**Kick-off: hand-held tyre inflator with dial gauge**

Tyre shops and garages want one tool on the air line that fills a tyre, shows its pressure and lets air out. We make compressed-air fittings and plan 200,000 a year.

**Must mate with**
- Air line: the customer's plug screws into a G1/4 female thread, at least 10 mm long.
- Tyre valve: VG8, 7.7 mm over the thread, 32 threads per inch.

**Use**
- Supply is usually 8 bar and 10 bar at most. Every complete unit is proofed at 13 bar.
- Tyre pressure is read to a quarter bar or better, up to 10 bar.
- Filling and letting out air each take no more than 30 N at 10 bar.
- A hard squeeze of 250 N, centred in the hand, bends nothing.
- With the air line off, a tyre at 10 bar must not empty back into it.
- At 8 bar, a 40 litre tyre gains 1 bar within 20 s.
- The tool reaches valves 250 mm beyond the grip. One hand connects and releases it, and it stays on the valve unaided at 10 bar.

**Size and surroundings**
- Grip, controls and dial fit within 200 x 80 x 95 mm, without whatever reaches out to the valve. The whole tool weighs under 0.55 kg.
- It works from -10 to 60 °C, outdoors, on damp air that carries oil.
- It survives a 1 m drop onto concrete.

**Cost and shop**
- Factory cost: 8 euros or less.
- We have no welding or brazing, and no means of calibrating pressure instruments.

---

## What 10 bar does to a hand tool

10 bar is 1 N/mm². On a 7.7 mm tyre valve it pushes the connector off with 7.7² × π/4 = 47 N, or 61 N at proof. The valve in the tool has to seal in both directions: against the line, and against the tyre when the line is off. The hand may squeeze with 250 N although the valve needs far less, so that force needs its own path into the body. The program's working pressure is 11 bar, a tenth above the highest supply.

## Where the dial, hand and hose go

| Choice | Taken | Alternative, and why it loses |
|---|---|---|
| Dial | In line, at the end of the grip | Beside the valve block: 70 mm of protected gauge plus a 22.6 mm lever is 93 mm, over the 80 allowed |
| Reach | Hose, led back under the grip | A rigid 250 mm tube makes a tool about 430 mm long, which would hang its whole weight on the tyre valve |
| Holding the tyre valve | Spring latch in its thread | A screwed nut takes several turns each way; a rubber grip must resist 47 N by friction |
| Body | Zinc die casting | Stamped brass is about a quarter heavier for the same shape, and the 76 mm air gallery must be drilled |

The casting also serves the 8 euro aim: block, grip core, lever stops and gallery come from one shot.

## A valve that stays shut both ways

A plunger stands upright in the block. Line pressure and a spring push its seat ring up against a 90° cone. A lever above pushes it down 3 mm. Air then passes the plunger's waist. A slanted drilling takes it to the hose, and the gallery takes it to gauge and bleed valve. With the lever released, the dial shows the tyre.

With the line off, the tyre pushes the plunger open on the seat area less the stem area. I take the squeezed ring as sealing at 7 mm. With a 6 mm bore this leaves (7² − 6²) × π/4 = 10 mm², or 10 N at 10 bar. A 4 mm stem would leave 26 N.

The spring is 0.9 mm wire, 6.4 mm outside, with 6.5 active coils: about 5.3 N/mm. It gives 17.5 N shut and 33 N open, so the wide stem holds and the 4 mm stem would not.

## The lever under a hard squeeze

The lever swings 10.4° for the 3 mm stroke. At 50 mm from the rivet, the middle of the hand, that is 9.1 mm of travel and a ratio of 3.0. The plunger needs at most 33 + 28 = 61 N at 10 bar, so the hand gives about 20 N.

A 250 N squeeze would put some 750 N through the plunger into its cap. The lever therefore lands on a horn of the body about 32 mm from the rivet, with the plunger still 0.3 mm off the cap. Bending at the horn is 250 × 18 = 4,500 N·mm. The 1.5 mm channel has a section modulus of about 16 mm³ there, which gives 280 MPa against a yield of 355.

## Letting air out with one finger

A brass button on the side of the grip pushes a pin inward and lifts its ring off a seat. Even if the ring seals at its full 5 mm, the finger needs 20 N for the air and 4 N for the spring to open it. The stroke is 1.5 mm, and the button stops on its housing. A 1.5 mm vent sets the rate; air that backs up before it then pushes on the button's shank. Most of the pressure can back up, so the shank runs in a bore of only 5 mm: 20 N at most, which with 6 N of spring makes 26 N to hold it open. A 6 mm bore would take 34 N. The housing is screwed in through the rubber sleeve, so it also keeps the sleeve from turning.

## Holding on to the tyre valve

A depressor opens the tyre valve's core as a rubber washer seals on its rim. A 0.8 mm steel latch slides in a slot near the mouth, and a torsion spring drives it into the thread with about 21 N. Squeezing the clip, with some 10 N, draws it out. Most of the air's pull goes from the latch into the slot's wall, not into the clip. The slot leans 10° to draw the latch inward, but the thread's 30° flank pushes it outward harder: without friction, 47 / cos 30° × sin 20° = 19 N. This sets the spring. Its 1.3 mm wire, wound up by 32° at 6.4 N·mm a degree, gives 205 N·mm, or 21 N on the latch, 9.8 mm from the clip's rivet; the same coil in 1.2 mm wire would give 15 N. The valve core's spring and the squeezed washer push the chuck off too, and aren't in these sums: about 5 N from them uses up the 2 N in hand, so their push must be measured before the spring is settled. At proof the thread pushes with 24 N and friction has to hold the last 3 N, so the hold must be tested at 13 bar.

There is no check valve in the chuck. The main valve alone stops the air, which keeps the tyre connected to the dial.

## A dial that is not overrun

We can't calibrate, so the gauge is bought complete. A 10 bar scale would be overrun at proof; I take 0 to 15 bar over 270°. Marks every 0.2 bar are 3.6° apart, or 1.07 mm at 17 mm radius. A ribbed rubber boot stands 6 mm proud of the window.

## Pieces and processes

| Pieces | Material | Process at this volume | What it asks of the shape |
|---|---|---|---|
| Body | Zinc, chromed | Die cast, ports machined | Middle parting, 1° draft, cored gallery, recessed side panels |
| Lever | S355, chromed | Blanked, formed, pierced | One thickness, round edges |
| Plunger, cap, bleed housing, pin and button, hose tail, depressor | Brass C360 | Turned from bar | Thread reliefs, open grooves |
| Chuck body | Brass CW617N | Hot stamped, machined | Solid lug for the ears, slot a saw can reach |
| Ferrules | Brass C260 | Deep drawn, crimped | Round bottom corner |
| Clip lever; latch | DC01; C45, nickel plated | Pressed, hardened | Webs wider than the sheet |
| Rivets | C10C, nickel plated | Cold headed | Hollow end to roll over |
| Springs | Stainless 304; 301 for the clip | Coiled | Preload, room short of solid |
| Sleeve, boot | EPDM | Moulded | Lips that strip off a core |
| Chuck washer | NBR | Moulded | Flange that springs into an undercut |

NBR faces the oily air inside; EPDM takes sun and rain outside. Bought: the gauge, O-rings and a braided 6 x 12.5 mm hose rated at 20 bar. The hose is NBR inside with a chloroprene cover, at some extra cost: bare NBR ages in sunlight, and a cracked hose can burst at 10 bar. Joints are screwed, pressed, crimped or riveted, so nothing is welded or brazed.

## Order of assembly

1. Push the plunger with its rings into the body from below. Screw in the cap with spring and ring.
2. Set the lever on the block and rivet it.
3. Push the sleeve on the core, then screw the assembled bleed valve through it.
4. Stretch the boot over the gauge. Screw the gauge in with sealant until the dial faces up.
5. Press the depressor and spring the washer into the chuck. Crimp both hose ends.
6. Fit clip spring, clip and latch, and rivet. The clip comes after crimping, so it is out of the jaws' way.
7. Pass the hose tail through the sleeve's loop and screw it in with sealant. Proof every complete unit at 13 bar, test for leaks and check the reading.

## Check against the brief

| Target | Verdict |
|---|---|
| 200 x 80 x 95 mm | Met: about 180 x 70 x 85, lever fully raised |
| Under 0.55 kg | Estimated 0.48 kg; to be weighed |
| G1/4, 10 mm of thread | Met: about 13 mm |
| 10 bar, proof at 13 | To be tested; hose rated 20 bar, dial reads to 15 |
| Read to 0.25 bar | Marks met: every 0.2 bar; the gauge's accuracy is to be tested by its maker, and the order must name class 1.6, which is 0.24 bar on this scale at 20 °C, and ask for the added error at -10 and 60 °C |
| 30 N on each control | Lever met by calculation, before seal drag: 20 N. Button met by calculation: 24 N to open and up to 26 N held open, with air backing up behind it; to be tested |
| 250 N squeeze, mid-hand | Lever's bending met by calculation: 280 of 355 MPa; the horn, and the sheet where it lands, are to be tested |
| No emptying into a dead line | Met by calculation: 10 N against 17.5 N |
| 1 bar into 40 litres in 20 s | To be tested |
| 250 mm reach | Met: about 310 mm of free hose past the loop |
| One-handed, holds at 10 bar | To be tested; by calculation the latch holds the air's push without friction, with 21 N against 19 N, but the core's spring and the washer are still to be added |
| Temperature, weather, damp and oily air, 1 m drop | To be tested; the hose has a cover against sun and rain |
| No welding, brazing or calibration | Met |
| 8 euros | Not costed, which needs quotes for the bought and made pieces before release; served by the one-piece casting, pressed levers and bought gauge |

Weak spots:
- **Latch:** it reaches only about 0.4 mm into a thread some 0.5 mm deep.
- **Airway:** it narrows to an estimated 7 mm², a 3 mm bore, on the way to the chuck.
- **Lever ratio:** it is 4.1 at the tip but only 3.0 under the hand; more would cost hand travel.
- **Squeeze at the tip:** 250 N there would bend the lever.
- **Rubber:** EPDM swells if grease stays on it, as it may in a garage. This is still open: sleeve and boot need a rubber that stands grease as well as weather, such as the hose cover's chloroprene.

design.py (build123d, millimetres) builds the pieces and their assembly, and ends with product, the parts list, where each made piece names the folder of its shop programs. Its other words: bodies: what moves as one, the first standing still; joins: how the copies of a body hold; joints: a tree, each at 0 in the pose drawn; holds_by: the pair that keeps a setting, or hand, or load; stops: copies that meet at the end of a range; loops: pins that close a linkage; followers: pushed along until they touch; springs: their two ends; order: each copy with the way it comes from, and how far; show: about six seconds of the product at work; stands: false if it is held, hung or bolted down; along: threaded on before the wire is fixed; in_place: wound, tied or threaded where it sits; yearly: how many are made in a year; spec: the ratings, loads, sizes and flows of such a product; turn: leaves its place by turning; tolerances: datums, sizes and fits that matter, by piece. Part 1 of 2:

FILE: design.py
"""Inline tyre inflator: lever valve, bleed button, 15 bar dial gauge, hose and clip chuck."""
from math import cos, radians, sin, tan

from build123d import *


# Threads: major diameter, pitch, tap drill. Gauge, hose tail and bleed valve are sealed and locked with anaerobic sealant.
G14_D, G14_PITCH, G14_DRILL = 13.16, 1.337, 11.8  # G1/4, ISO 228, for the air line; Rp1/4, ISO 7, for the gauge
M10_D, M10_DRILL = 10, 9  # M10x1: valve cap and hose tail, as long as the block has room for
M8_D, M8_DRILL = 8, 7  # M8x1: bleed valve
FINE_PITCH, RELIEF_W, RELIEF_DEPTH, PIN_CHAMFER = 1, 1.5, 0.7, 0.3
DRILL_POINT = tan(radians(31))  # rise of a 118 degree point for each mm of radius
CORD, SQUEEZE = 1.5, 0.2  # O-rings
SQUEEZED = CORD * (1 - SQUEEZE)

# Body: the valve axis is Z, the grip runs along +Y
DRAFT, BLEND = 1, 0.6
BLOCK_W, BLOCK_L, BLOCK_BOTTOM, BLOCK_TOP = 19, 20, 2.5, 44
PANEL_RIM, PANEL_DEPTH = 2.2, 2.7
PORT_Z, GRIP_Z = 12, 34
INLET_Y, INLET_D, INLET_RING_L, INLET_NECK_D, INLET_CHAMFER = -24.5, 18, 6.5, 16.5, 0.6
COLUMN_Y, COLUMN_D, COLUMN_TOP = -7.2, 8.5, 32  # the round rib above the inlet
OUTLET_Y, OUTLET_D, OUTLET_BLEND = 18.5, 14.5, 2
BARREL_D, PAD_H, PAD_END, PAD_MARK_D, PAD_MARK_Y = 18.6, 15, 24, 11.5, 16.5
CONE_Y, COLLAR_Y, COLLAR_END, COLLAR_D, FACET_END = 22.5, 27.5, 32.5, 27, 29
CORE_D, CORE_END, SOCKET_D, SOCKET_Y, SOCKET_RAMP = 18.6, 82.5, 21.2, 71, 2.5  # the grip's core, thickened round the gauge's thread
PIVOT_Y, PIVOT_Z, PIVOT_HOLE = -14.5, 41, 4.2
LUG_R, LUG_Z, HEEL_Y, HEEL_T, HEEL_W = 4, 37.5, -22.5, 2, 14  # the heel stops the lever's tail
GUIDE_D, GUIDE_TOP = 10, 49
STOP_W, STOP = 4, [(3.5, 43), (9, 43), (15, 51.5, 1), (15, 55.9, 1), (11.5, 54.7, 1), (3.5, 47)]  # y, z; the lever lands on this horn, under the hand and clear of the plunger
BORE_D, THROAT_D, THROAT_TOP, LEAD_IN = 6, 6.6, 35, 1.3  # the stem ring passes the cross holes in the wider throat, and a lead-in eases it into the bore
SEAT_Z, CAP_TAP, CAP_SEAL_D = 16.2, 9.5, 13.6  # the seat is a 90 degree cone
INLET_TAP, INLET_DEPTH, FEED_D = 13.5, 15.5, 5
OUTLET_TAP, OUTLET_DEPTH = 9.5, 11  # flat at the bottom, which leaves a wall to the valve chamber
SLANT_D, SLANT_ANGLE, SLANT_DROP, SLANT_L = 3.5, 35, 2, 21  # from the outlet up to the valve's waist
GAUGE_TAP, GAUGE_DEPTH = 12.5, 14.5
GALLERY = [(8, 6), (9.2, 7), (10.6, 68), (10.9, 70), (11.3, CORE_END)]  # cored way to gauge and bleed valve: diameter, y
NOZZLE_D, NOZZLE_DROP = 3.4, 1.7  # from the gallery into the throat, below the lead-in
BLEED_Y, BLEED_X, BLEED_SEAT_D = 60, -10, 11  # a boss on the core seats the bleed valve and locates the sleeve
LEDGE = [(-3.6, 0), (-4.1, 66)]  # x, y: a flat in the gallery gives the bleed valve's thread its length

# Lever: origin on the pivot, x along its back
LEVER_T, LEVER_W, LEVER_EDGE_R, LEVER_TILT = 1.5, 22.6, 3.75, 33
LEVER_TAIL, LEVER_TIP, TAIL_EDGE, CORNER_NOTCH = -9, 68, -3.5, 2.2
LEVER_BACK = [(0, 8.8), (15, 7.2), (28, 4.5), (40, 3.6), (56, 4.2), (70, 1.6)]
LEVER_SKIRT = [(12, 2.2), (28, -0.4), (40, -1.3), (56, -0.8), (70, -3.2)]
CHEEK = [(-7.2, -7.3), (-1, -10.6), (6.8, 2.9)]
LEVER_SWING, LEVER_PLAY = 10.4, 5
RIVET_D, RIVET_ROLL_D, RIVET_ROLL_H, RIVET_HOLLOW_D = 4, 6.6, 0.8, 3
RIVET_HEAD_D, RIVET_HEAD_H, RIVET_HEAD_R, RIVET_HOLLOW_L = 7, 1.4, 1, 2

# Main valve: the stem is nearly as wide as the seat, so that the spring keeps it shut against a tyre at full scale
STEM_D, WAIST_D, PILOT_D, HEAD_D, SPIGOT_D = 5.95, 4, 6.4, 8, 4.4  # the pilot keeps the seat ring in its groove, and throttles the air until the ring has lifted
SPIGOT_Z, HEAD_Z, SEAT_RING_Z, PILOT_TOP, STEM_Z, STEM_RING_Z, PLUNGER_TOP = 11, 13.5, 15.6, 17.4, 38.5, 43.5, 55.5
SEAT_RING_D, SEAT_CORD, SEAT_GROOVE_D, SEAT_GROOVE_W = 3.5, 2, 3.8, 2
STEM_RING_D, STEM_GROOVE_D, STEM_GROOVE_W = 3.5, 3.45, 2  # a sliding seal, squeezed 15 %
TIP_R, WAIST_FROM, WAIST_TO = 2.5, PILOT_TOP + 1.2, STEM_Z - 2.5
CAP_D, CAP_AF, CAP_CHAMFER, CAP_TOP, CAP_POCKET_D, CAP_FLOOR = 18.5, 16, 0.8, 10.2, 6.8, 1.2
STROKE, VALVE_ROOM = 3, HEAD_Z - CAP_TOP
VALVE_SPRING = {"wire": 0.9, "outer": 6.4, "active_coils": 6.5, "free_length": 15.6, "fitted_length": HEAD_Z - CAP_FLOOR}

# Bleed valve: z points outward from its boss
BLEED_AF, BLEED_HEX_L, BUTTON_D, BUTTON_H, BUTTON_R, BLEED_STROKE = 10, 9, 8, 3.5, 2, 1.5
BLEED_THREAD_L, BLEED_BORE, BLEED_SEAT_MOUTH, BLEED_POCKET_D, BLEED_FLOOR = 7, 3.8, 5.6, 5, 1  # the pocket is narrow, as air backs up in it and pushes on the button
VENT_D, VENT_Z = 1.5, 3.8
BUTTON_SHANK_D, BUTTON_SHANK_L, BUTTON_HOLE_L = 4.92, 4, 5
PIN_D, PIN_HEAD_D, PIN_HEAD_H, PIN_GROOVE_D, PIN_GROOVE_W = 3.3, 5.2, 1.2, 2, 1.6
PIN_END_D, PIN_FIT = 2.5, 0.023  # an H7/u7 fit; the button is pressed home, oiled, on the pin's shoulder, which sets the stroke
BLEED_RING_Z = -BLEED_THREAD_L - 0.05
BUTTON_Z = BLEED_HEX_L + BLEED_STROKE - BUTTON_SHANK_L
PIN_TOP = BUTTON_Z + BUTTON_HOLE_L - 1
BLEED_SPRING = {"wire": 0.45, "outer": 4.6, "active_coils": 3.5, "free_length": 8, "fitted_length": BUTTON_Z - BLEED_FLOOR}

# Grip sleeve
SLEEVE_D, SLEEVE_END, BAND_D, BAND_L, LOOP_D, LOOP_L, LOOP_BORE, LOOP_NECK = 24.5, 85, 28, 9, 21.5, 6.5, 13, 13
SLEEVE_BORE, SLEEVE_END_BORE, SLEEVE_HOLE = 18, 20.6, 12  # stretched on the core, up to the collar's face

# Gauge and boot: origin where the stem's axis meets the dial's
GAUGE_Y = 119.5
CASE_D, CASE_BACK, DIAL_D, DIAL_Z, DIAL_T, GLASS_D, GLASS_Z, GLASS_T = 55, -10, 50, 8.5, 0.5, 52, 14, 1.5
BEZEL_D, BEZEL_T = 51, 0.5  # the case's rim, over the window's edge
SQUARE, SQUARE_Y, STEM_BAR_D, STUD_L = 14, 85, 16, 13  # R1/4 taper stem, ISO 7: it seals in the thread, and its square stays two turns clear of the core, so the dial can be set upright
SCALE_BAR, SCALE_SWEEP, SCALE_R, POINTER_REST, POINTER_L, POINTER_TAIL, POINTER_HUB = 15, 270, 17, 121, 21, 12, 5
TICKS = [(5, 1.5, 0.25), (1, 3, 0.6)]  # ticks a bar, length, width
BOOT_D, BOOT_LIP_D, BOOT_LIP_H = 59.5, 52, 2
BOOT_BORE, BOOT_BACK_D, STEM_HOLE = 54, 42, 17  # stretched on the case; its back wall and the closed hole for the stem keep it on
RIB_STEP, RIB_COUNT, RIB_T = 12, 27, 1.6
RIB = [(28, -14.5), (32.5, -14.5), (35, 1), (32.5, 20), (28, 20)]  # radius, height

# Hose, tail and ferrules
HOSE_D, HOSE_BORE = 12.5, 6
HOSE_STRAIGHT_Y = 105
HOSE_BENDS = [(10, 146, 9.7), (60, 173, 6.3), (119, 143, 6.4), (167.5, 37, 7.6)]  # where each arc ends; the last at the chuck's ferrule
TAIL_AF, TAIL_HEX_L = 13, 6
TAIL_THREAD_L, AIRWAY_D = 8, 4
BARB_D, BARB_ROOT_D, BARB_PITCH, BARB_COUNT, BARB_NECK = 6.8, 6, 3.5, 3, 4
BARB_LAND, BARB_GAP, BARB_TIP_D = 0.5, 1, 5.6
BARB_L = BARB_NECK + BARB_COUNT * BARB_PITCH
FERRULE_D, FERRULE_L, FERRULE_T, FERRULE_R, FERRULE_HOLE = 14, 16.5, 0.5, 2, 7
CRIMP_AF, CRIMP_FROM, CRIMP_TO, CRIMP_RAMP = 12.5, 3.5, 13, 1

# Chuck: z runs from the mouth to the hose, x toward the clip
CHUCK_D, CHUCK_L, CHUCK_TOP, RIM_D, RIM_L, RIM_CHAMFER = 12, 21.5, 5.8, 13, 1.5, 0.4
CORNER_D, CORNER_CHAMFER = 17, 0.8  # the top's corners are turned off at both ends
MOUTH_D, MOUTH_CHAMFER = 7.85, 0.8  # VG8 tyre valve, 7.7 over the thread
SLOT_Z, SLOT_W, SLOT_FLOOR = 2, 0.9, 0.8
SLOT_LEAN = 10  # the valve's pull draws the latch into the thread
EAR_GAP, EAR_T = 8.2, 1.1  # the clip's spring lies between the ears, on the flat top
EAR = [(CHUCK_TOP, 10), (11.6, 10), (13.65, 18), (13.65, 19), (CHUCK_TOP, 19)]  # x, z; the rear corner stops the clip
WASHER_Z, WASHER_L, FLANGE_D, FLANGE_T, UNDERCUT_D = 6, 6, 10.2, 2.5, 9.8  # the washer's flange is sprung in behind a deep shoulder
NOSE_D, LIP_D, LIP_BORE, LIP_L, WASHER_BORE = 7.6, 7, 5, 0.8, 6.4  # its thin nose gives two pitches of the valve's thread, and the air presses it on the valve's rim
DISC_D, DISC_FIT, DISC_T, DISC_HOLES, DISC_HOLE_D, DISC_HOLE_R = 7.6, 0.03, 4, 4, 1.7, 1.95  # the jets pass inside the washer
NEEDLE_D, NEEDLE_TIP = 2, WASHER_Z - 0.3  # meets the valve's core as the lip seals
PLENUM_D, PLENUM_END = 6, 17.5

# Clip
CLIP_X, CLIP_Z, CLIP_TILT, CLIP_SWING, CLIP_HOLE = 9.1, 14, 14, 9, 2.7
CLIP_T, CLIP_R, CLIP_PLAY = 1, 0.5, 0.2
CLIP_W = EAR_GAP + 2 * (EAR_T + CLIP_PLAY + CLIP_T)
WEB_W = CLIP_W - 2 * (CLIP_T + CLIP_R)
WEB_DROP, WEB_FRONT, CLIP_TAIL, TAIL_R, TONGUE_W, TONGUE_TIP = 5.2, -7.5, 34, 1, 3.6, -15.5
DIMPLE_X, DIMPLE_D, DIMPLE_H = -13, 1.4, 0.2
CLIP_CHEEK = [(WEB_FRONT, 2, 0), (-13, 2, 0.8), (-13, 5.2, 0.8), (3, 8.7, 1), (7, 3, 1), (21, 1.8, 0)]  # x, height over the web, corner radius; the noses guide the latch
LATCH_T, LATCH_END, LATCH_END_W, LATCH_TIP, LATCH_R, LATCH_BEVEL = 0.8, 14, 7.5, 3, 5, 0.65  # the edge is flatter than the valve's thread, so that its middle bites
LATCH_W = CLIP_W - 2 * CLIP_T - 0.3
WINDOW_X, WINDOW_W, WINDOW_L, LATCH_TRAVEL = 11.85, 1.6, TONGUE_W + 0.3, 1.6
LATCH_OUTLINE = [(SLOT_FLOOR, LATCH_W / 2, 0.4), (10.5, LATCH_W / 2, 2), (LATCH_END, LATCH_END_W / 2, 1)]
CLIP_RIVET_D, CLIP_RIVET_HEAD_D, CLIP_RIVET_HEAD_H, CLIP_RIVET_R = 2.5, 3.6, 0.9, 0.6
CLIP_ROLL_H, CLIP_HOLLOW_D, CLIP_HOLLOW_L = 0.5, 1.8, 1  # the hollow end is rolled over
COIL_WIRE, COIL_R, COIL_PITCH, COIL_TURNS, COIL_LEGS = 1.3, 2.35, 1.35, 4, (6.5, 10)  # strong enough to hold the latch in the thread without friction at 10 bar, though not at proof
COIL_LEAN, COIL_OPEN, COIL_PRELOAD = 2.7, 23.6, 40  # the coil's play on the rivet takes up 8 degrees of the preload

UP = (Align.CENTER, Align.CENTER, Align.MIN)
DOWN = (Align.CENTER, Align.CENTER, Align.MAX)


def section(points):
    """Half the section of a round piece about Z, from (diameter, z) corners."""
    return Face(Wire.make_polygon([(d / 2, 0, z) for d, z in points]))


def rounded(corners):
    """A flat outline from (x, y) or (x, y, radius) corners."""
    face = Face(Wire.make_polygon([c[:2] for c in corners]))
    for x, y, *radius in corners:
        if any(radius):
            face = face.fillet_2d(radius[0], [face.vertices().sort_by_distance((x, y, 0))[0]])
    return face


def along_y(y, z, way=1):
    """A plane on the body's middle whose normal points along Y."""
    return Plane((0, y, z), (1, 0, 0), (0, way, 0))


def port(plane, thread_d, tapped, drill_d, depth, point=DRILL_POINT):
    """The room of a tapped hole that ends in its drill's point."""
    with BuildPart() as hole:
        revolve(section([(0, 0), (thread_d, 0), (thread_d, tapped), (drill_d, tapped), (drill_d, depth), (0, depth + drill_d / 2 * point)]), Axis.Z)
    return plane * hole.part


def barbs(z):
    """Corners of the hose barb, from its root at z to its tip."""
    backs = [z + BARB_NECK + n * BARB_PITCH for n in range(BARB_COUNT)]
    teeth = [c for s in backs for c in ((BARB_ROOT_D, s), (BARB_D, s), (BARB_D, s + BARB_LAND), (BARB_ROOT_D, s + BARB_PITCH - BARB_GAP))]
    return [(BARB_ROOT_D, z), *teeth[:-1], (BARB_TIP_D, z + BARB_L)]


def stud(d, shoulder, end):
    """Corners of a fine thread, from the relief at its shoulder to its chamfered end."""
    way, root = (1 if end > shoulder else -1), d - 2 * RELIEF_DEPTH
    return [(root, shoulder), (root, shoulder + way * RELIEF_W), (d, shoulder + way * RELIEF_W), (d, end - way * RELIEF_DEPTH), (root, end)]


def hex_chamfer(af, z):
    """Corners of the 30 degree chamfer on a hexagon's upper end."""
    return [(af - 0.4, z), (af + 2.6, z - 1.5 * tan(radians(30)))]


VALVE_PORT = Plane.XY.offset(BLOCK_BOTTOM)
CHAMBER_DEPTH = SEAT_Z - BLOCK_BOTTOM - (M10_DRILL - THROAT_D) / 2
INLET, OUTLET, GAUGE_PORT = along_y(INLET_Y, PORT_Z), along_y(OUTLET_Y, PORT_Z, -1), along_y(CORE_END, GRIP_Z, -1)
SLANT = Plane((0, OUTLET_Y, PORT_Z - SLANT_DROP), (1, 0, 0), (0, -cos(radians(SLANT_ANGLE)), sin(radians(SLANT_ANGLE))))
BLEED = Plane((BLEED_X, BLEED_Y, GRIP_Z), (0, 1, 0), (-1, 0, 0))


def body_outside():
    """The casting's outer form; the die parts at x = 0."""
    with BuildPart() as body:
        with BuildSketch(Plane.YZ):
            Rectangle(BLOCK_L, BLOCK_TOP, align=(Align.CENTER, Align.MIN))
            Polygon((0, BLOCK_TOP), (PIVOT_Y, BLOCK_TOP), (PIVOT_Y, LUG_Z), (0, LUG_Z), align=None)
            with Locations((PIVOT_Y, PIVOT_Z)):
                Circle(LUG_R)
        extrude(amount=BLOCK_W / 2, taper=DRAFT)
        with BuildSketch(Plane.YZ):
            Polygon((PIVOT_Y, BLOCK_TOP), (HEEL_Y, BLOCK_TOP), (HEEL_Y, BLOCK_TOP - HEEL_T), (PIVOT_Y, LUG_Z), align=None)
        extrude(amount=HEEL_W / 2, taper=DRAFT)
        with BuildSketch(Plane.YZ):
            with Locations((0, GRIP_Z)):
                Rectangle(PAD_END, PAD_H, align=(Align.MIN, Align.CENTER))
        extrude(amount=BLOCK_W / 2, taper=DRAFT)
        mirror(about=Plane.YZ)
        split(bisect_by=VALVE_PORT)
        with BuildSketch(Plane.XZ.offset(-COLUMN_Y)):
            add(rounded([(0, PORT_Z), (COLUMN_D / 2, PORT_Z), (COLUMN_D / 2, COLUMN_TOP, 3), (0, COLUMN_TOP)]))
        revolve(axis=Axis((0, COLUMN_Y, 0), (0, 0, 1)))
        revolve(INLET * section([(0, 0), (INLET_D - 1, 0), (INLET_D, 0.5), (INLET_D, INLET_RING_L), (INLET_NECK_D, INLET_RING_L + 0.5), (INLET_NECK_D, -INLET_Y - 8), (0, -INLET_Y - 8)]), INLET.location.z_axis)
        fillet(body.edges(Select.NEW), BLEND)
        with Locations(OUTLET):
            Cylinder(OUTLET_D / 2, OUTLET_Y - 8, align=UP)
        fillet(body.edges(Select.NEW), OUTLET_BLEND)
        grip = along_y(0, GRIP_Z)
        revolve(grip * section([(0, 8), (BARREL_D, 8), (BARREL_D, CONE_Y), (COLLAR_D, COLLAR_Y), (COLLAR_D, COLLAR_END - 0.3),
                                (CORE_D, COLLAR_END), (CORE_D, SOCKET_Y - SOCKET_RAMP), (SOCKET_D, SOCKET_Y), (SOCKET_D, CORE_END - SOCKET_RAMP), (CORE_D, CORE_END), (0, CORE_END)]), grip.location.z_axis)
        fillet(body.edges().filter_by_position(Axis.Y, COLLAR_END - 0.4, COLLAR_END + 0.1), BLEND)
        with BuildSketch(Plane.XY.offset(GRIP_Z)):  # the pads run on into the cone, and out in a facet
            add(rounded([(BLOCK_W / 2, CONE_Y), (COLLAR_D / 2 + 0.5, CONE_Y), (COLLAR_D / 2 + 0.5, FACET_END), (BLOCK_W / 2, PAD_END)]))
            mirror(about=Plane.YZ)
        extrude(amount=PAD_H / 2, both=True, mode=Mode.SUBTRACT)
        with Locations(BLEED):
            Cone(BLEED_SEAT_D / 2 + 0.6, BLEED_SEAT_D / 2, 3.5, align=DOWN)
        revolve(section([(0, BLOCK_TOP - 1), (GUIDE_D, BLOCK_TOP - 1), (GUIDE_D, GUIDE_TOP - 0.5), (0, GUIDE_TOP + 0.5)]), Axis.Z)
        fillet(body.edges(Select.NEW), BLEND)
        with BuildSketch(Plane.YZ):
            add(rounded(STOP))
        extrude(amount=STOP_W / 2, both=True, taper=DRAFT)
        for side in (Plane.YZ.offset(BLOCK_W / 2), Plane((-BLOCK_W / 2, 0, 0), (0, -1, 0), (-1, 0, 0))):
            with BuildSketch(side):
                with Locations((0, (BLOCK_BOTTOM + BLOCK_TOP) / 2)):
                    RectangleRounded(BLOCK_L - 2 * PANEL_RIM, BLOCK_TOP - BLOCK_BOTTOM - 2 * PANEL_RIM, 0.8)
            extrude(amount=-PANEL_DEPTH, taper=3 * DRAFT, mode=Mode.SUBTRACT)
            fillet(body.edges(Select.LAST).group_by(side.location.z_axis)[0], BLEND)
            with Locations(side * Pos(PAD_MARK_Y * side.x_dir.Y, GRIP_Z)):
                Cylinder(PAD_MARK_D / 2, 0.6, mode=Mode.SUBTRACT)
    return body.part


def gallery():
    with BuildPart() as room:
        revolve(section([(0, GALLERY[0][1]), *GALLERY, (0, CORE_END)]), Axis.Z)
        with Locations((0, NOZZLE_DROP, 0)):
            Cone(NOZZLE_D / 2, NOZZLE_D / 2 + 0.2, GALLERY[1][1], align=UP)
        with BuildSketch(Plane.XZ):
            add(rounded([*LEDGE, (BLEED_X, GALLERY[-2][1]), (BLEED_X, 0)]))
        extrude(amount=CORE_D, both=True, mode=Mode.SUBTRACT)
    return along_y(0, GRIP_Z) * room.part

def make_body():
    with BuildPart() as body:
        add(body_outside())
        add(gallery(), mode=Mode.SUBTRACT)
        add(port(VALVE_PORT, M10_D, CAP_TAP, M10_DRILL, CHAMBER_DEPTH, point=1), mode=Mode.SUBTRACT)  # its cone is the seat
        revolve(section([(0, 0), (THROAT_D, 0), (THROAT_D, THROAT_TOP), (BORE_D, THROAT_TOP + LEAD_IN), (BORE_D, GUIDE_TOP + 1), (0, GUIDE_TOP + 1)]), Axis.Z, mode=Mode.SUBTRACT)
        with Locations(VALVE_PORT):
            Cylinder(CAP_SEAL_D / 2, SQUEEZED, align=UP, mode=Mode.SUBTRACT)
        add(port(INLET, G14_D, INLET_TAP, G14_DRILL, INLET_DEPTH), mode=Mode.SUBTRACT)
        add(port(OUTLET, M10_D, OUTLET_TAP, M10_DRILL, OUTLET_DEPTH, point=0), mode=Mode.SUBTRACT)
        add(port(GAUGE_PORT, G14_D, GAUGE_TAP, G14_DRILL, GAUGE_DEPTH), mode=Mode.SUBTRACT)
        for plane, d, depth in ((INLET, FEED_D, -INLET_Y), (SLANT, SLANT_D, SLANT_L)):
            with Locations(plane):
                Cylinder(d / 2, depth, align=UP, mode=Mode.SUBTRACT)
        with Locations(INLET):
            Cone(G14_D / 2 + INLET_CHAMFER, G14_D / 2, INLET_CHAMFER, align=UP, mode=Mode.SUBTRACT)
        with Locations(BLEED):
            Cylinder(M8_D / 2, -BLEED_X, align=DOWN, mode=Mode.SUBTRACT)
        with Locations(Plane((0, PIVOT_Y, PIVOT_Z), z_dir=(1, 0, 0))):
            Cylinder(PIVOT_HOLE / 2, 2 * BLOCK_W, mode=Mode.SUBTRACT)
    return body.part

def lever_form(inset, depth=16):
    """The solid under the lever's outer face, or under its inner face with an inset of one thickness."""
    back = [(x, z - inset) for x, z in LEVER_BACK]
    tail, top, tip, radius = LEVER_TAIL + inset, back[0][1], back[-1][0], LEVER_EDGE_R - inset
    with BuildPart() as form:
        with BuildSketch(Plane.XZ):
            with BuildLine():
                Spline(back, tangents=((1, 0), (1, -0.3)))
                Polyline(back[-1], (tip, -depth), (tail - 1, -depth), (tail - 1, top), back[0])
            make_face()
        extrude(amount=LEVER_W, both=True)
        with BuildSketch(Plane.XY.offset(-depth)):
            SlotCenterPoint((0, 0), (LEVER_TIP - LEVER_W / 2, 0), LEVER_W - 2 * inset)
        extrude(amount=2 * depth, mode=Mode.INTERSECT)
        fillet([e for e in form.edges() if e.bounding_box().min.Z > -depth / 2 and e.bounding_box().size.X > 1], radius)
        extrude(Plane.XZ * rounded([(tail, top, radius), (tail, -depth), (tail - 2, -depth), (tail - 2, top + 1), (0, top + 1), (0, top)]), LEVER_W, both=True, mode=Mode.SUBTRACT)
    return form.part


def make_lever():
    with BuildPart() as lever:
        add(lever_form(0))
        add(lever_form(LEVER_T), mode=Mode.SUBTRACT)
        with BuildSketch(Plane.XZ) as side:
            with BuildLine():
                Spline(LEVER_SKIRT)
                Polyline(LEVER_SKIRT[-1], (LEVER_SKIRT[-1][0], 12), (LEVER_TAIL - 1, 12), (LEVER_TAIL - 1, TAIL_EDGE), (CHEEK[0][0], TAIL_EDGE), *CHEEK, LEVER_SKIRT[0])
            make_face()
            for corner, radius in zip(CHEEK, (1.5, 4, 4)):
                fillet(side.vertices().sort_by_distance((*corner, 0))[0], radius)
            Circle(PIVOT_HOLE / 2, mode=Mode.SUBTRACT)
        extrude(amount=LEVER_W, both=True, mode=Mode.INTERSECT)
        with Locations((LEVER_TAIL, LEVER_W / 2), (LEVER_TAIL, -LEVER_W / 2)):
            Box(2 * CORNER_NOTCH, 2 * CORNER_NOTCH, 40, mode=Mode.SUBTRACT)  # parts the tail from the cheeks
    return lever.part


def hollow_rivet(d, grip, head, roll, hollow):
    """A rivet as set: head (diameter, height, edge radius), rolled end (diameter, height) and hollow (diameter, depth)."""
    with BuildPart() as rivet:
        Cylinder(head[0] / 2, head[1], align=DOWN)
        fillet(rivet.edges().group_by(Axis.Z)[0], head[2])
        Cylinder(d / 2, grip, align=UP)
        with Locations((0, 0, grip)):
            Cylinder(roll[0] / 2, roll[1], align=UP)
            Cylinder(hollow[0] / 2, 2 * hollow[1], mode=Mode.SUBTRACT)
        fillet(rivet.edges().group_by(Axis.Z)[-1], 0.6 * roll[1])
    return rivet.part


def make_lever_rivet():
    return hollow_rivet(RIVET_D, LEVER_W, (RIVET_HEAD_D, RIVET_HEAD_H, RIVET_HEAD_R), (RIVET_ROLL_D, RIVET_ROLL_H), (RIVET_HOLLOW_D, RIVET_HOLLOW_L))


SEAT_GROOVE_Z = SEAT_RING_Z - SEAT_CORD * (1 - SQUEEZE / 2) / 2
STEM_GROOVE_Z = STEM_RING_Z - STEM_GROOVE_W / 2


def make_plunger():
    with BuildPart() as plunger:
        revolve(section([(0, SPIGOT_Z), (SPIGOT_D, SPIGOT_Z), (SPIGOT_D, HEAD_Z), (HEAD_D, HEAD_Z), (HEAD_D, SEAT_GROOVE_Z),
                         (SEAT_GROOVE_D, SEAT_GROOVE_Z), (SEAT_GROOVE_D, SEAT_GROOVE_Z + SEAT_GROOVE_W), (PILOT_D, SEAT_GROOVE_Z + SEAT_GROOVE_W), (PILOT_D, PILOT_TOP),
                         (WAIST_D, WAIST_FROM), (WAIST_D, WAIST_TO), (STEM_D, STEM_Z), (STEM_D, STEM_GROOVE_Z), (STEM_GROOVE_D, STEM_GROOVE_Z),
                         (STEM_GROOVE_D, STEM_GROOVE_Z + STEM_GROOVE_W), (STEM_D, STEM_GROOVE_Z + STEM_GROOVE_W), (STEM_D, PLUNGER_TOP), (0, PLUNGER_TOP)]), Axis.Z)
        fillet(plunger.edges().group_by(Axis.Z)[-1], TIP_R)
    return plunger.part


def make_valve_cap():
    with BuildPart() as cap:
        revolve(section([(0, 0), (CAP_D - 2 * CAP_CHAMFER, 0), (CAP_D, CAP_CHAMFER), (CAP_D, BLOCK_BOTTOM), *stud(M10_D, BLOCK_BOTTOM, CAP_TOP), (CAP_POCKET_D, CAP_TOP), (CAP_POCKET_D, CAP_FLOOR), (0, CAP_FLOOR)]), Axis.Z)
        Box(2 * CAP_D, CAP_AF, CAP_TOP, align=UP, mode=Mode.INTERSECT)  # two flats for a spanner
    return cap.part


def coil_room(spring):
    with BuildPart() as coil:
        Cylinder(spring["outer"] / 2, spring["fitted_length"], align=UP)
        Hole(spring["outer"] / 2 - spring["wire"])
    return coil.part


def make_valve_spring():
    return coil_room(VALVE_SPRING)


def make_bleed_spring():
    return coil_room(BLEED_SPRING)


def make_o_ring(bore, cord=CORD):
    with BuildPart() as ring:
        Torus((bore + cord) / 2, cord / 2)
    return ring.part


BLEED_SEAT_Z = -BLEED_THREAD_L + (BLEED_SEAT_MOUTH - BLEED_BORE) / 2 * DRILL_POINT
PIN_GROOVE_Z = BLEED_RING_Z - SQUEEZED / 2


def make_bleed_housing():
    with BuildPart() as housing:
        revolve(section([(2 * BLEED_AF, 0), *stud(M8_D, 0, -BLEED_THREAD_L), (BLEED_SEAT_MOUTH, -BLEED_THREAD_L), (BLEED_BORE, BLEED_SEAT_Z), (BLEED_BORE, BLEED_FLOOR),
                         (BLEED_POCKET_D, BLEED_FLOOR), (BLEED_POCKET_D, BLEED_HEX_L), *hex_chamfer(BLEED_AF, BLEED_HEX_L)]), Axis.Z)
        with BuildSketch():
            RegularPolygon(BLEED_AF / 2, 6, major_radius=False)
        extrude(amount=BLEED_HEX_L, both=True, mode=Mode.INTERSECT)
        with Locations(along_y(0, VENT_Z)):
            Cylinder(VENT_D / 2, BLEED_AF, align=UP, mode=Mode.SUBTRACT)
    return housing.part


def make_bleed_pin():
    with BuildPart() as pin:
        revolve(section([(0, PIN_GROOVE_Z - PIN_HEAD_H), (PIN_HEAD_D, PIN_GROOVE_Z - PIN_HEAD_H), (PIN_HEAD_D, PIN_GROOVE_Z), (PIN_GROOVE_D, PIN_GROOVE_Z), (PIN_GROOVE_D, PIN_GROOVE_Z + PIN_GROOVE_W),
                         (PIN_D, PIN_GROOVE_Z + PIN_GROOVE_W), (PIN_D, BUTTON_Z), (PIN_END_D + PIN_FIT, BUTTON_Z), (PIN_END_D + PIN_FIT, PIN_TOP), (0, PIN_TOP)]), Axis.Z)
        chamfer(pin.edges().group_by(Axis.Z)[-1], PIN_CHAMFER)
    return pin.part


def make_bleed_button():
    with BuildPart() as button:
        Cylinder(BUTTON_SHANK_D / 2, BUTTON_SHANK_L, align=UP)
        chamfer(button.edges().group_by(Axis.Z)[0], PIN_CHAMFER / 2)  # leaves the spring its full face
        with Locations((0, 0, BUTTON_SHANK_L)):
            Cylinder(BUTTON_D / 2, BUTTON_H, align=UP)
        fillet(button.edges().group_by(Axis.Z)[-1], BUTTON_R)
        revolve(section([(0, 0), (PIN_END_D, 0), (PIN_END_D, BUTTON_HOLE_L), (0, BUTTON_HOLE_L + PIN_END_D / 2 * DRILL_POINT)]), Axis.Z, mode=Mode.SUBTRACT)
    return button.part


SLEEVE_L, LOOP_Y = SLEEVE_END - COLLAR_END, GRIP_Z - PORT_Z
BAND_Z = SLEEVE_L - BAND_L


def sleeve_bore():
    step = SOCKET_Y - COLLAR_END
    return revolve(section([(0, 0), (SLEEVE_BORE, 0), (SLEEVE_BORE, step - SOCKET_RAMP), (SLEEVE_END_BORE, step), (SLEEVE_END_BORE, SLEEVE_L), (0, SLEEVE_L)]), Axis.Z, mode=Mode.PRIVATE)


def make_grip_sleeve():
    with BuildPart() as sleeve:
        with BuildSketch(Plane.XY.offset(BAND_Z)):
            with Locations((0, LOOP_Y)):
                Circle(LOOP_D / 2)
            Rectangle(LOOP_NECK, LOOP_Y, align=(Align.CENTER, Align.MIN))
            with Locations((0, LOOP_Y)):
                Circle(LOOP_BORE / 2, mode=Mode.SUBTRACT)
        extrude(amount=LOOP_L)
        with Locations((0, 0, BAND_Z)):
            Cylinder(BAND_D / 2, BAND_L, align=UP)
        Cylinder(SLEEVE_D / 2, SLEEVE_L, align=UP)
        add(sleeve_bore(), mode=Mode.SUBTRACT)
        with Locations(Plane((0, 0, BLEED_Y - COLLAR_END), z_dir=(-1, 0, 0))):
            Cylinder(SLEEVE_HOLE / 2, SLEEVE_D, align=UP, mode=Mode.SUBTRACT)
    return sleeve.part


def make_gauge_stem():
    with BuildPart() as stem:
        with Locations(along_y(SQUARE_Y - GAUGE_Y, 0)):
            Box(SQUARE, SQUARE, SQUARE, align=UP)
            Cylinder(STEM_BAR_D / 2, SQUARE, align=UP, mode=Mode.INTERSECT)
            Cylinder(G14_D / 2, STUD_L, align=DOWN)
            Cylinder(1.5, STUD_L, align=DOWN, mode=Mode.SUBTRACT)
        Cylinder(CASE_D / 2, 2 * SQUARE, mode=Mode.SUBTRACT)
    return stem.part


CASE_FRONT = GLASS_Z + BEZEL_T


def make_gauge_case():
    with BuildPart() as case:
        revolve(section([(0, CASE_BACK), (CASE_D, CASE_BACK), (CASE_D, CASE_FRONT), (BEZEL_D, CASE_FRONT), (BEZEL_D, GLASS_Z),
                         (GLASS_D, GLASS_Z), (GLASS_D, GLASS_Z - GLASS_T), (DIAL_D, GLASS_Z - GLASS_T), (DIAL_D, DIAL_Z - DIAL_T), (0, DIAL_Z - DIAL_T)]), Axis.Z)
    return case.part


def make_gauge_dial():
    with BuildPart() as dial:
        with BuildSketch(Plane.XY.offset(DIAL_Z)):
            Circle(DIAL_D / 2)
            for per_bar, length, width in TICKS:
                with PolarLocations(SCALE_R, per_bar * SCALE_BAR + 1, 90 + POINTER_REST - SCALE_SWEEP, SCALE_SWEEP, endpoint=True):
                    Rectangle(length, width, align=(Align.MIN, Align.CENTER), mode=Mode.SUBTRACT)
        extrude(amount=-DIAL_T)
        with Locations(Rot(0, 0, 90 + POINTER_REST) * Pos(SCALE_R - 1, 0.95, DIAL_Z)):
            Cylinder(0.5, 2.5, align=UP)  # zero pin
    return dial.part


def make_gauge_pointer():
    with BuildPart() as pointer:
        with BuildSketch(Plane.XY.offset(DIAL_Z + 1.5).rotated((0, 0, 90 + POINTER_REST))):
            Polygon((POINTER_L, -0.25), (POINTER_L, 0.25), (0, 0.9), (-POINTER_TAIL, 1.5), (-POINTER_TAIL, -1.5), (0, -0.9), align=None)
            Circle(POINTER_HUB / 2)
        extrude(amount=0.4)
        with Locations((0, 0, DIAL_Z)):
            Cylinder(POINTER_HUB / 4, 2.6, align=UP)
    return pointer.part


def make_gauge_window():
    with BuildPart() as window:
        with Locations((0, 0, GLASS_Z)):
            Cylinder(GLASS_D / 2, GLASS_T, align=DOWN)
    return window.part


BOOT_BACK, BOOT_FRONT = CASE_BACK - BOOT_LIP_H, CASE_FRONT + BOOT_LIP_H


def make_boot():
    with BuildPart() as boot:
        revolve(section([(BOOT_BACK_D, BOOT_BACK), (BOOT_D, BOOT_BACK), (BOOT_D, BOOT_FRONT), (BOOT_LIP_D, BOOT_FRONT),
                         (BOOT_LIP_D, CASE_FRONT), (BOOT_BORE, CASE_FRONT), (BOOT_BORE, CASE_BACK), (BOOT_BACK_D, CASE_BACK)]), Axis.Z)
        with BuildPart(mode=Mode.PRIVATE) as rib:
            with BuildSketch(Plane.XZ):
                add(rounded([(r, z, 0.8) for r, z in RIB]))
            extrude(amount=RIB_T / 2, both=True)
        sweep_angle = RIB_STEP * (RIB_COUNT - 1)
        with PolarLocations(0, RIB_COUNT, 90 - sweep_angle / 2, sweep_angle, endpoint=True):
            add(rib.part)
        with BuildSketch(Plane.XZ):
            Circle(STEM_HOLE / 2)
        extrude(amount=BOOT_D, mode=Mode.SUBTRACT)
    return boot.part


def make_hose_tail():
    with BuildPart() as tail:
        revolve(section([(2 * TAIL_AF, 0), *stud(M10_D, 0, -TAIL_THREAD_L), (AIRWAY_D, -TAIL_THREAD_L), (AIRWAY_D, TAIL_HEX_L + BARB_L), *barbs(TAIL_HEX_L)[::-1],
                         *hex_chamfer(TAIL_AF, TAIL_HEX_L)]), Axis.Z)
        with BuildSketch():
            RegularPolygon(TAIL_AF / 2, 6, major_radius=False)
        extrude(amount=TAIL_HEX_L + BARB_L, both=True, mode=Mode.INTERSECT)
    return tail.part


def ferrule_form(inset, crimped, length=FERRULE_L):
    """The solid inside the ferrule's outer face, or inside its inner face with an inset of one thickness."""
    with BuildPart() as form:
        with Locations((0, 0, inset)):
            Cylinder(FERRULE_D / 2 - inset, length - inset, align=UP)
        fillet(form.edges().group_by(Axis.Z)[0], FERRULE_R - inset)
        if crimped:
            flat, rim = CRIMP_AF / 2 - inset, FERRULE_D / 2 - inset + 0.1
            jaw = Plane.XZ * rounded([(flat, CRIMP_FROM), (rim, CRIMP_FROM - CRIMP_RAMP), (rim, CRIMP_TO + CRIMP_RAMP), (flat, CRIMP_TO)])
            with PolarLocations(0, 6, 30):
                add(extrude(jaw, FERRULE_D / 2, both=True, mode=Mode.PRIVATE), mode=Mode.SUBTRACT)
    return form.part


def make_ferrule(crimped=True):
    with BuildPart() as ferrule:
        add(ferrule_form(0, crimped))
        add(ferrule_form(FERRULE_T, crimped), mode=Mode.SUBTRACT)
        Cylinder(FERRULE_HOLE / 2, 4 * FERRULE_T, mode=Mode.SUBTRACT)
    return ferrule.part


TAIL = along_y(OUTLET_Y, PORT_Z)
HOSE_START = TAIL.offset(TAIL_HEX_L + FERRULE_T)


def hose_path():
    with BuildLine() as path:
        leg = Line(HOSE_START.origin, (0, HOSE_STRAIGHT_Y, PORT_Z))
        for end in HOSE_BENDS:
            leg = TangentArc(leg @ 1, end, tangent=leg % 1)
        Line(leg @ 1, leg @ 1 + (leg % 1) * (FERRULE_L - FERRULE_T))
    return Wire(path.edges())


def make_hose():
    with BuildPart() as hose:
        with BuildSketch(HOSE_START):
            Circle(HOSE_D / 2)
            Circle(HOSE_BORE / 2, mode=Mode.SUBTRACT)
        sweep(path=hose_path())
    return hose.part


DISC_Z = WASHER_Z + WASHER_L
FLANGE_Z = DISC_Z - FLANGE_T
SLOT = Pos(0, 0, SLOT_Z) * Rot(0, -SLOT_LEAN, 0)  # the slot's front wall

def make_chuck_body():
    with BuildPart() as chuck:
        with BuildSketch(Plane.XY.offset(RIM_L)):
            Circle(CHUCK_D / 2)
            split(bisect_by=Plane.YZ, keep=Keep.BOTTOM)
            Rectangle(CHUCK_TOP, CHUCK_D, align=(Align.MIN, Align.CENTER))
        extrude(amount=CHUCK_L - RIM_L)
        revolve(section([(0, RIM_L), (RIM_D, RIM_L), (CORNER_D, RIM_L + CORNER_CHAMFER), (CORNER_D, CHUCK_L - CORNER_CHAMFER), (RIM_D, CHUCK_L), (0, CHUCK_L)]), Axis.Z, mode=Mode.INTERSECT)
        with BuildSketch(Plane.XZ.offset(EAR_GAP / 2), Plane.XZ.offset(-EAR_GAP / 2 - EAR_T)):
            add(rounded(EAR))
            with Locations((CLIP_X, CLIP_Z)):
                Circle(CLIP_HOLE / 2, mode=Mode.SUBTRACT)
        extrude(amount=EAR_T)
        revolve(section([(0, 0), (RIM_D - 2 * RIM_CHAMFER, 0), (RIM_D, RIM_CHAMFER), (RIM_D, RIM_L), (BARB_ROOT_D, RIM_L), *barbs(CHUCK_L), (0, CHUCK_L + BARB_L)]), Axis.Z)
        revolve(section([(0, 0), (MOUTH_D + 2 * MOUTH_CHAMFER, 0), (MOUTH_D, MOUTH_CHAMFER), (MOUTH_D, FLANGE_Z), (UNDERCUT_D, FLANGE_Z), (UNDERCUT_D, DISC_Z), (DISC_D, DISC_Z),
                         (DISC_D, DISC_Z + DISC_T), (PLENUM_D, DISC_Z + DISC_T), (PLENUM_D, PLENUM_END), (AIRWAY_D, PLENUM_END + (PLENUM_D - AIRWAY_D) / 2 * DRILL_POINT),
                         (AIRWAY_D, CHUCK_L + BARB_L), (0, CHUCK_L + BARB_L)]), Axis.Z, mode=Mode.SUBTRACT)
        with Locations(SLOT * Pos(SLOT_FLOOR + CHUCK_D / 2, 0, 0)):
            Box(CHUCK_D, RIM_D, SLOT_W, align=UP, mode=Mode.SUBTRACT)  # the latch's slot
    return chuck.part


def make_depressor():
    with BuildPart() as depressor:
        Cylinder(NEEDLE_D / 2, DISC_Z - NEEDLE_TIP, align=DOWN)
        Cylinder((DISC_D + DISC_FIT) / 2, DISC_T, align=UP)
        chamfer(depressor.edges().group_by(Axis.Z)[0] + depressor.edges().group_by(Axis.Z)[-1], PIN_CHAMFER)
        with PolarLocations(DISC_HOLE_R, DISC_HOLES):
            Hole(DISC_HOLE_D / 2)
    return depressor.part


def make_chuck_washer():
    with BuildPart() as washer:
        nose = WASHER_L - FLANGE_T
        revolve(section([(LIP_BORE, 0), (LIP_D, 0), (NOSE_D, LIP_L), (NOSE_D, nose), (FLANGE_D, nose), (FLANGE_D, WASHER_L), (WASHER_BORE, WASHER_L), (LIP_BORE, LIP_L)]), Axis.Z)
    return washer.part


def mirrored(half):
    """A whole outline from the corners on its +y side."""
    return [*half, *[(x, -y, *r) for x, y, *r in half[::-1]]]


CLIP_TONGUE = [(TONGUE_TIP, TONGUE_W / 2, 0.6), (WEB_FRONT, TONGUE_W / 2, 0.4)]

def make_clip_lever():
    with BuildPart() as clip:
        with BuildSketch(Plane.YZ):
            with Locations((0, CLIP_W)):
                RectangleRounded(CLIP_W, 2 * CLIP_W, CLIP_R + CLIP_T)
                RectangleRounded(CLIP_W - 2 * CLIP_T, 2 * (CLIP_W - CLIP_T), CLIP_R, mode=Mode.SUBTRACT)
        extrude(amount=CLIP_TAIL, both=True)
        with BuildSketch(Plane.XZ):
            add(rounded([(CLIP_CHEEK[0][0], 0), *CLIP_CHEEK, (CLIP_CHEEK[-1][0], 0)][::-1]))
            with Locations((0, WEB_DROP)):
                Circle(CLIP_HOLE / 2, mode=Mode.SUBTRACT)
        extrude(amount=CLIP_W, both=True, mode=Mode.INTERSECT)
        with BuildSketch():
            add(rounded(mirrored([*CLIP_TONGUE, (WEB_FRONT, WEB_W / 2), (CLIP_TAIL, WEB_W / 2, TAIL_R)])[::-1]))
        extrude(amount=CLIP_T)
        with Locations((DIMPLE_X, 0, 0)):
            Cylinder(DIMPLE_D / 2, CLIP_T + DIMPLE_H, align=UP)
            Cylinder(DIMPLE_D / 2, DIMPLE_H, align=UP, mode=Mode.SUBTRACT)
    return clip.part


def make_latch():
    with BuildPart() as latch:
        with BuildSketch():
            add(rounded(mirrored(LATCH_OUTLINE)[::-1]))
            with Locations((WINDOW_X, 0)):
                Rectangle(WINDOW_W, WINDOW_L, mode=Mode.SUBTRACT)
        extrude(amount=LATCH_T)
        with Locations((LATCH_TIP - LATCH_R, 0, LATCH_T)):
            CounterSinkHole(LATCH_R, LATCH_R + LATCH_BEVEL, counter_sink_angle=90)  # the edge that enters the valve's thread
    return latch.part


def make_clip_rivet():
    return hollow_rivet(CLIP_RIVET_D, CLIP_W, (CLIP_RIVET_HEAD_D, CLIP_RIVET_HEAD_H, CLIP_RIVET_R), (CLIP_RIVET_HEAD_D, CLIP_ROLL_H), (CLIP_HOLLOW_D, CLIP_HOLLOW_L))


COIL_ANGLE = 360 * COIL_TURNS + 180 - COIL_OPEN
COIL_H = COIL_PITCH * COIL_ANGLE / 360
COIL_START = Vector(COIL_R, -COIL_LEGS[0], 0)  # tip of the leg on the chuck
COIL_END = Vector(COIL_R, COIL_LEGS[1], COIL_H).rotate(Axis.Z, COIL_ANGLE)  # tip of the leg in the clip


def make_clip_spring():
    with BuildPart() as spring:
        with BuildSketch(Plane.XZ):
            with Locations((COIL_R, 0)):
                Circle(COIL_WIRE / 2)
        sweep(path=Helix(COIL_PITCH, COIL_H, COIL_R, mode=Mode.PRIVATE), is_frenet=True)
        for end, leg in zip(spring.faces().sort_by(SortBy.AREA)[:2].sort_by(Axis.Z), COIL_LEGS):
            extrude(end, leg)
    return spring.part


LEVER = Plane((0, PIVOT_Y, PIVOT_Z), (0, cos(radians(LEVER_TILT)), sin(radians(LEVER_TILT))), (0, -sin(radians(LEVER_TILT)), cos(radians(LEVER_TILT))))
GAUGE = Pos(0, GAUGE_Y, GRIP_Z)
HOSE_END, HOSE_WAY = hose_path() @ 1, hose_path() % 1
CHUCK = Plane(HOSE_END, Vector(0, 0, 1).cross(HOSE_WAY), -HOSE_WAY).offset(-CHUCK_L - FERRULE_T)
FERRULES = [TAIL.offset(TAIL_HEX_L), CHUCK.offset(CHUCK_L)]
LATCH = CHUCK.location * SLOT * Pos(0, 0, (SLOT_W + LATCH_T) / 2) * Rot(180, 0, 0)
WINDOW = (LATCH * Pos(WINDOW_X, 0, LATCH_T / 2)).position
CLIP_PIVOT = CHUCK.location * Pos(CLIP_X, 0, CLIP_Z)
CLIP = CLIP_PIVOT * Rot(0, CLIP_TILT - 90, 0) * Pos(0, 0, -WEB_DROP)
COIL = CLIP_PIVOT * Rot(0, -COIL_LEAN, 0) * Location(Plane((0, 0, 0), (-1, 0, 0), (0, -1, 0))) * Pos(0, 0, -COIL_H / 2)

if __name__ == "__main__":
    ferrule = make_ferrule()
    assembly = Compound(children=[
        Location() * make_body(),  # Body-1
        Location(LEVER) * make_lever(),  # Lever-1
        Location((-LEVER_W / 2, PIVOT_Y, PIVOT_Z), (0, 90, 0)) * make_lever_rivet(),  # Lever rivet-1
        Location() * make_plunger(),  # Plunger-1
        Pos(0, 0, SEAT_RING_Z) * make_o_ring(SEAT_RING_D, SEAT_CORD),  # Seat ring-1
        Pos(0, 0, STEM_RING_Z) * make_o_ring(STEM_RING_D),  # Stem ring-1
        Pos(0, 0, CAP_FLOOR) * make_valve_spring(),  # Valve spring-1
        Rot(0, 0, -45) * make_valve_cap(),  # Valve cap-1
        Pos(0, 0, BLOCK_BOTTOM + SQUEEZED / 2) * make_o_ring(M10_D),  # Cap ring-1
        Location(along_y(COLLAR_END, GRIP_Z)) * make_grip_sleeve(),  # Grip sleeve-1
        Location(BLEED) * make_bleed_housing(),  # Bleed housing-1
        Location(BLEED) * make_bleed_pin(),  # Bleed pin-1
        Location(BLEED.offset(BLEED_RING_Z)) * make_o_ring(PIN_GROOVE_D),  # Bleed ring-1
        Location(BLEED.offset(BLEED_FLOOR)) * make_bleed_spring(),  # Bleed spring-1
        Location(BLEED.offset(BUTTON_Z)) * make_bleed_button(),  # Bleed button-1
        GAUGE * make_gauge_stem(),  # Gauge stem-1
        GAUGE * make_gauge_case(),  # Gauge case-1
        GAUGE * make_gauge_dial(),  # Gauge dial-1
        GAUGE * make_gauge_pointer(),  # Gauge pointer-1
        GAUGE * make_gauge_window(),  # Gauge window-1
        GAUGE * make_boot(),  # Boot-1
        Location(TAIL) * make_hose_tail(),  # Hose tail-1
        *[Location(place) * ferrule for place in FERRULES],  # Ferrule
        Location() * make_hose(),  # Hose-1
        Location(CHUCK) * make_chuck_body(),  # Chuck body-1
        Location(CHUCK.offset(DISC_Z)) * make_depressor(),  # Depressor-1
        Location(CHUCK.offset(WASHER_Z)) * make_chuck_washer(),  # Chuck washer-1
        CLIP * make_clip_lever(),  # Clip lever-1
        LATCH * make_latch(),  # Latch-1
        CLIP_PIVOT * Rot(-90, 0, 0) * Pos(0, 0, -CLIP_W / 2) * make_clip_rivet(),  # Clip rivet-1
        COIL * make_clip_spring(),  # Clip spring-1
    ])

WORKING_BAR = 11
GAUGE_UNIT = "pressure gauge 55, 0 to 15 bar, R1/4 below"


def made(folder, material, finish, **more):
    return {"folder": folder, "material": material, "finish": finish, **more}


def o_ring(bore, cord=CORD):
    return {"bought": f"ORING {bore:g}x{cord:g}", "material": "rubber NBR", "finish": "black rubber"}


def thread(male, d, pitch, start, end):
    return {"male": male, "d": d, "pitch": pitch, "from": start, "to": end}


def tapped(plane, d, pitch, depth):
    return thread(False, d, pitch, plane.origin, plane.offset(depth).origin)


def in_chuck(x, z):
    return CHUCK.from_local_coords((x, 0, z))


product = {
    "name": "Tyre inflator with dial gauge",
    "yearly": 200000,
    "stands": False,  # held in the hand
    "pieces": {
        "Body": made("body", "zinc", "chrome", threads=[
            tapped(VALVE_PORT, M10_D, FINE_PITCH, CAP_TAP), tapped(INLET, G14_D, G14_PITCH, INLET_TAP), tapped(OUTLET, M10_D, FINE_PITCH, OUTLET_TAP),
            tapped(GAUGE_PORT, G14_D, G14_PITCH, GAUGE_TAP), tapped(BLEED, M8_D, FINE_PITCH, BLEED_X - LEDGE[-1][0])]),
        "Lever": made("lever", "structural steel S355", "chrome"),  # cold-forming strip S355MC
        "Lever rivet": made("lever_rivet", "cold-heading steel C10C", "nickel", set=True),
        "Plunger": made("plunger", "brass C360", "brass"),
        "Seat ring": o_ring(SEAT_RING_D, SEAT_CORD),
        "Stem ring": o_ring(STEM_RING_D),
        "Valve spring": made("valve_spring", "stainless steel 304", "stainless steel"),
        "Valve cap": made("valve_cap", "brass C360", "brass", threads=[thread(True, M10_D, FINE_PITCH, [0, 0, BLOCK_BOTTOM + RELIEF_W], [0, 0, CAP_TOP])]),
        "Cap ring": o_ring(M10_D),
        "Grip sleeve": made("grip_sleeve", "rubber EPDM", "black rubber"),
        "Bleed housing": made("bleed_housing", "brass C360", "brass", threads=[thread(True, M8_D, FINE_PITCH, [0, 0, -RELIEF_W], [0, 0, -BLEED_THREAD_L])]),
        "Bleed pin": made("bleed_pin", "brass C360", "brass"),
        "Bleed ring": o_ring(PIN_GROOVE_D),
        "Bleed spring": made("bleed_spring", "stainless steel 304", "stainless steel"),
        "Bleed button": made("bleed_button", "brass C360", "brass"),
        "Gauge stem": {"bought": GAUGE_UNIT, "material": "brass", "finish": "brass", "grams": 24,
                       "threads": [thread(True, G14_D, G14_PITCH, [0, SQUARE_Y - GAUGE_Y, 0], [0, SQUARE_Y - GAUGE_Y - STUD_L, 0])]},
        "Gauge case": {"bought": GAUGE_UNIT, "material": "mild steel S235", "finish": "grey paint", "grams": 50},
        "Gauge dial": {"bought": GAUGE_UNIT, "material": "aluminium", "finish": "white paint", "grams": 2.6},
        "Gauge pointer": {"bought": GAUGE_UNIT, "material": "aluminium", "finish": "black paint", "grams": 0.2},
        "Gauge window": {"bought": GAUGE_UNIT, "material": "PC", "finish": "clear", "grams": 4},
        "Boot": made("boot", "rubber EPDM", "black rubber"),
        "Hose tail": made("hose_tail", "brass C360", "brass", threads=[thread(True, M10_D, FINE_PITCH, [0, 0, -RELIEF_W], [0, 0, -TAIL_THREAD_L])]),
        "Ferrule": made("ferrule", "brass C260", "brass", set=True),
        "Hose": {"bought": "air hose 6 x 12.5, NBR with chloroprene cover, textile braid, 20 bar", "material": "rubber NBR", "finish": "black rubber", "grams": 45},
        "Chuck body": made("chuck_body", "brass CW617N", "brass"),
        "Depressor": made("depressor", "brass C360", "brass"),
        "Chuck washer": made("chuck_washer", "rubber NBR", "black rubber"),
        "Clip lever": made("clip_lever", "steel DC01", "nickel"),
        "Latch": made("latch", "steel C45", "nickel"),
        "Clip rivet": made("clip_rivet", "cold-heading steel C10C", "nickel", set=True),
        "Clip spring": made("clip_spring", "stainless spring steel 301", "stainless steel", flexible=True),
    },
    "bodies": {"frame": ["Body-1"], "lever": ["Lever-1", "Lever rivet-1"], "plunger": ["Plunger-1", "Seat ring-1", "Stem ring-1"],
               "button": ["Bleed pin-1", "Bleed ring-1", "Bleed button-1"], "pointer": ["Gauge pointer-1"], "clip": ["Clip lever-1", "Clip rivet-1"], "latch": ["Latch-1"]},
    "joins": [["Bleed button-1", "Bleed pin-1", "press"], ["Depressor-1", "Chuck body-1", "press"], ["Boot-1", "Gauge case-1", "snap"],
              ["Gauge stem-1", "Body-1", "glue"], ["Hose tail-1", "Body-1", "glue"], ["Bleed housing-1", "Body-1", "glue"],  # anaerobic thread sealant
              ["Lever rivet-1", "Lever-1", "stake"], ["Clip rivet-1", "Clip lever-1", "stake"],
              ["Ferrule-1", "Hose-1", "crimp"], ["Ferrule-2", "Hose-1", "crimp"], ["Hose-1", "Hose tail-1", "crimp"], ["Hose-1", "Chuck body-1", "crimp"]],
    "joints": [
        {"name": "lever", "type": "hinge", "on": "frame", "moves": "lever", "at": LEVER.origin, "axis": [-1, 0, 0], "range": [-LEVER_PLAY, LEVER_SWING]},
        {"name": "valve", "type": "slide", "on": "frame", "moves": "plunger", "at": [0, 0, STEM_Z], "axis": [0, 0, -1], "range": [0, VALVE_ROOM]},
        {"name": "bleed", "type": "slide", "on": "frame", "moves": "button", "at": BLEED.origin, "axis": -BLEED.z_dir, "range": [0, BLEED_STROKE]},
        {"name": "pointer", "type": "hinge", "on": "frame", "moves": "pointer", "at": GAUGE.position, "axis": [0, 0, -1], "range": [0, SCALE_SWEEP], "holds_by": "load"},
        {"name": "clip", "type": "hinge", "on": "frame", "moves": "clip", "at": CLIP_PIVOT.position, "axis": -CHUCK.y_dir, "range": [0, CLIP_SWING]},
        {"name": "latch", "type": "slide", "on": "frame", "moves": "latch", "at": WINDOW, "axis": LATCH.x_axis.direction, "range": [0, LATCH_TRAVEL]},
    ],
    "followers": [{"joint": "valve", "between": ["Plunger-1", "Lever-1"], "toward": -1}],
    "loops": [{"type": "slot", "between": ["latch", "clip"], "at": WINDOW, "axis": CHUCK.y_dir, "along": LATCH.z_axis.direction}],  # the tongue has up to 0.4 of play in its window
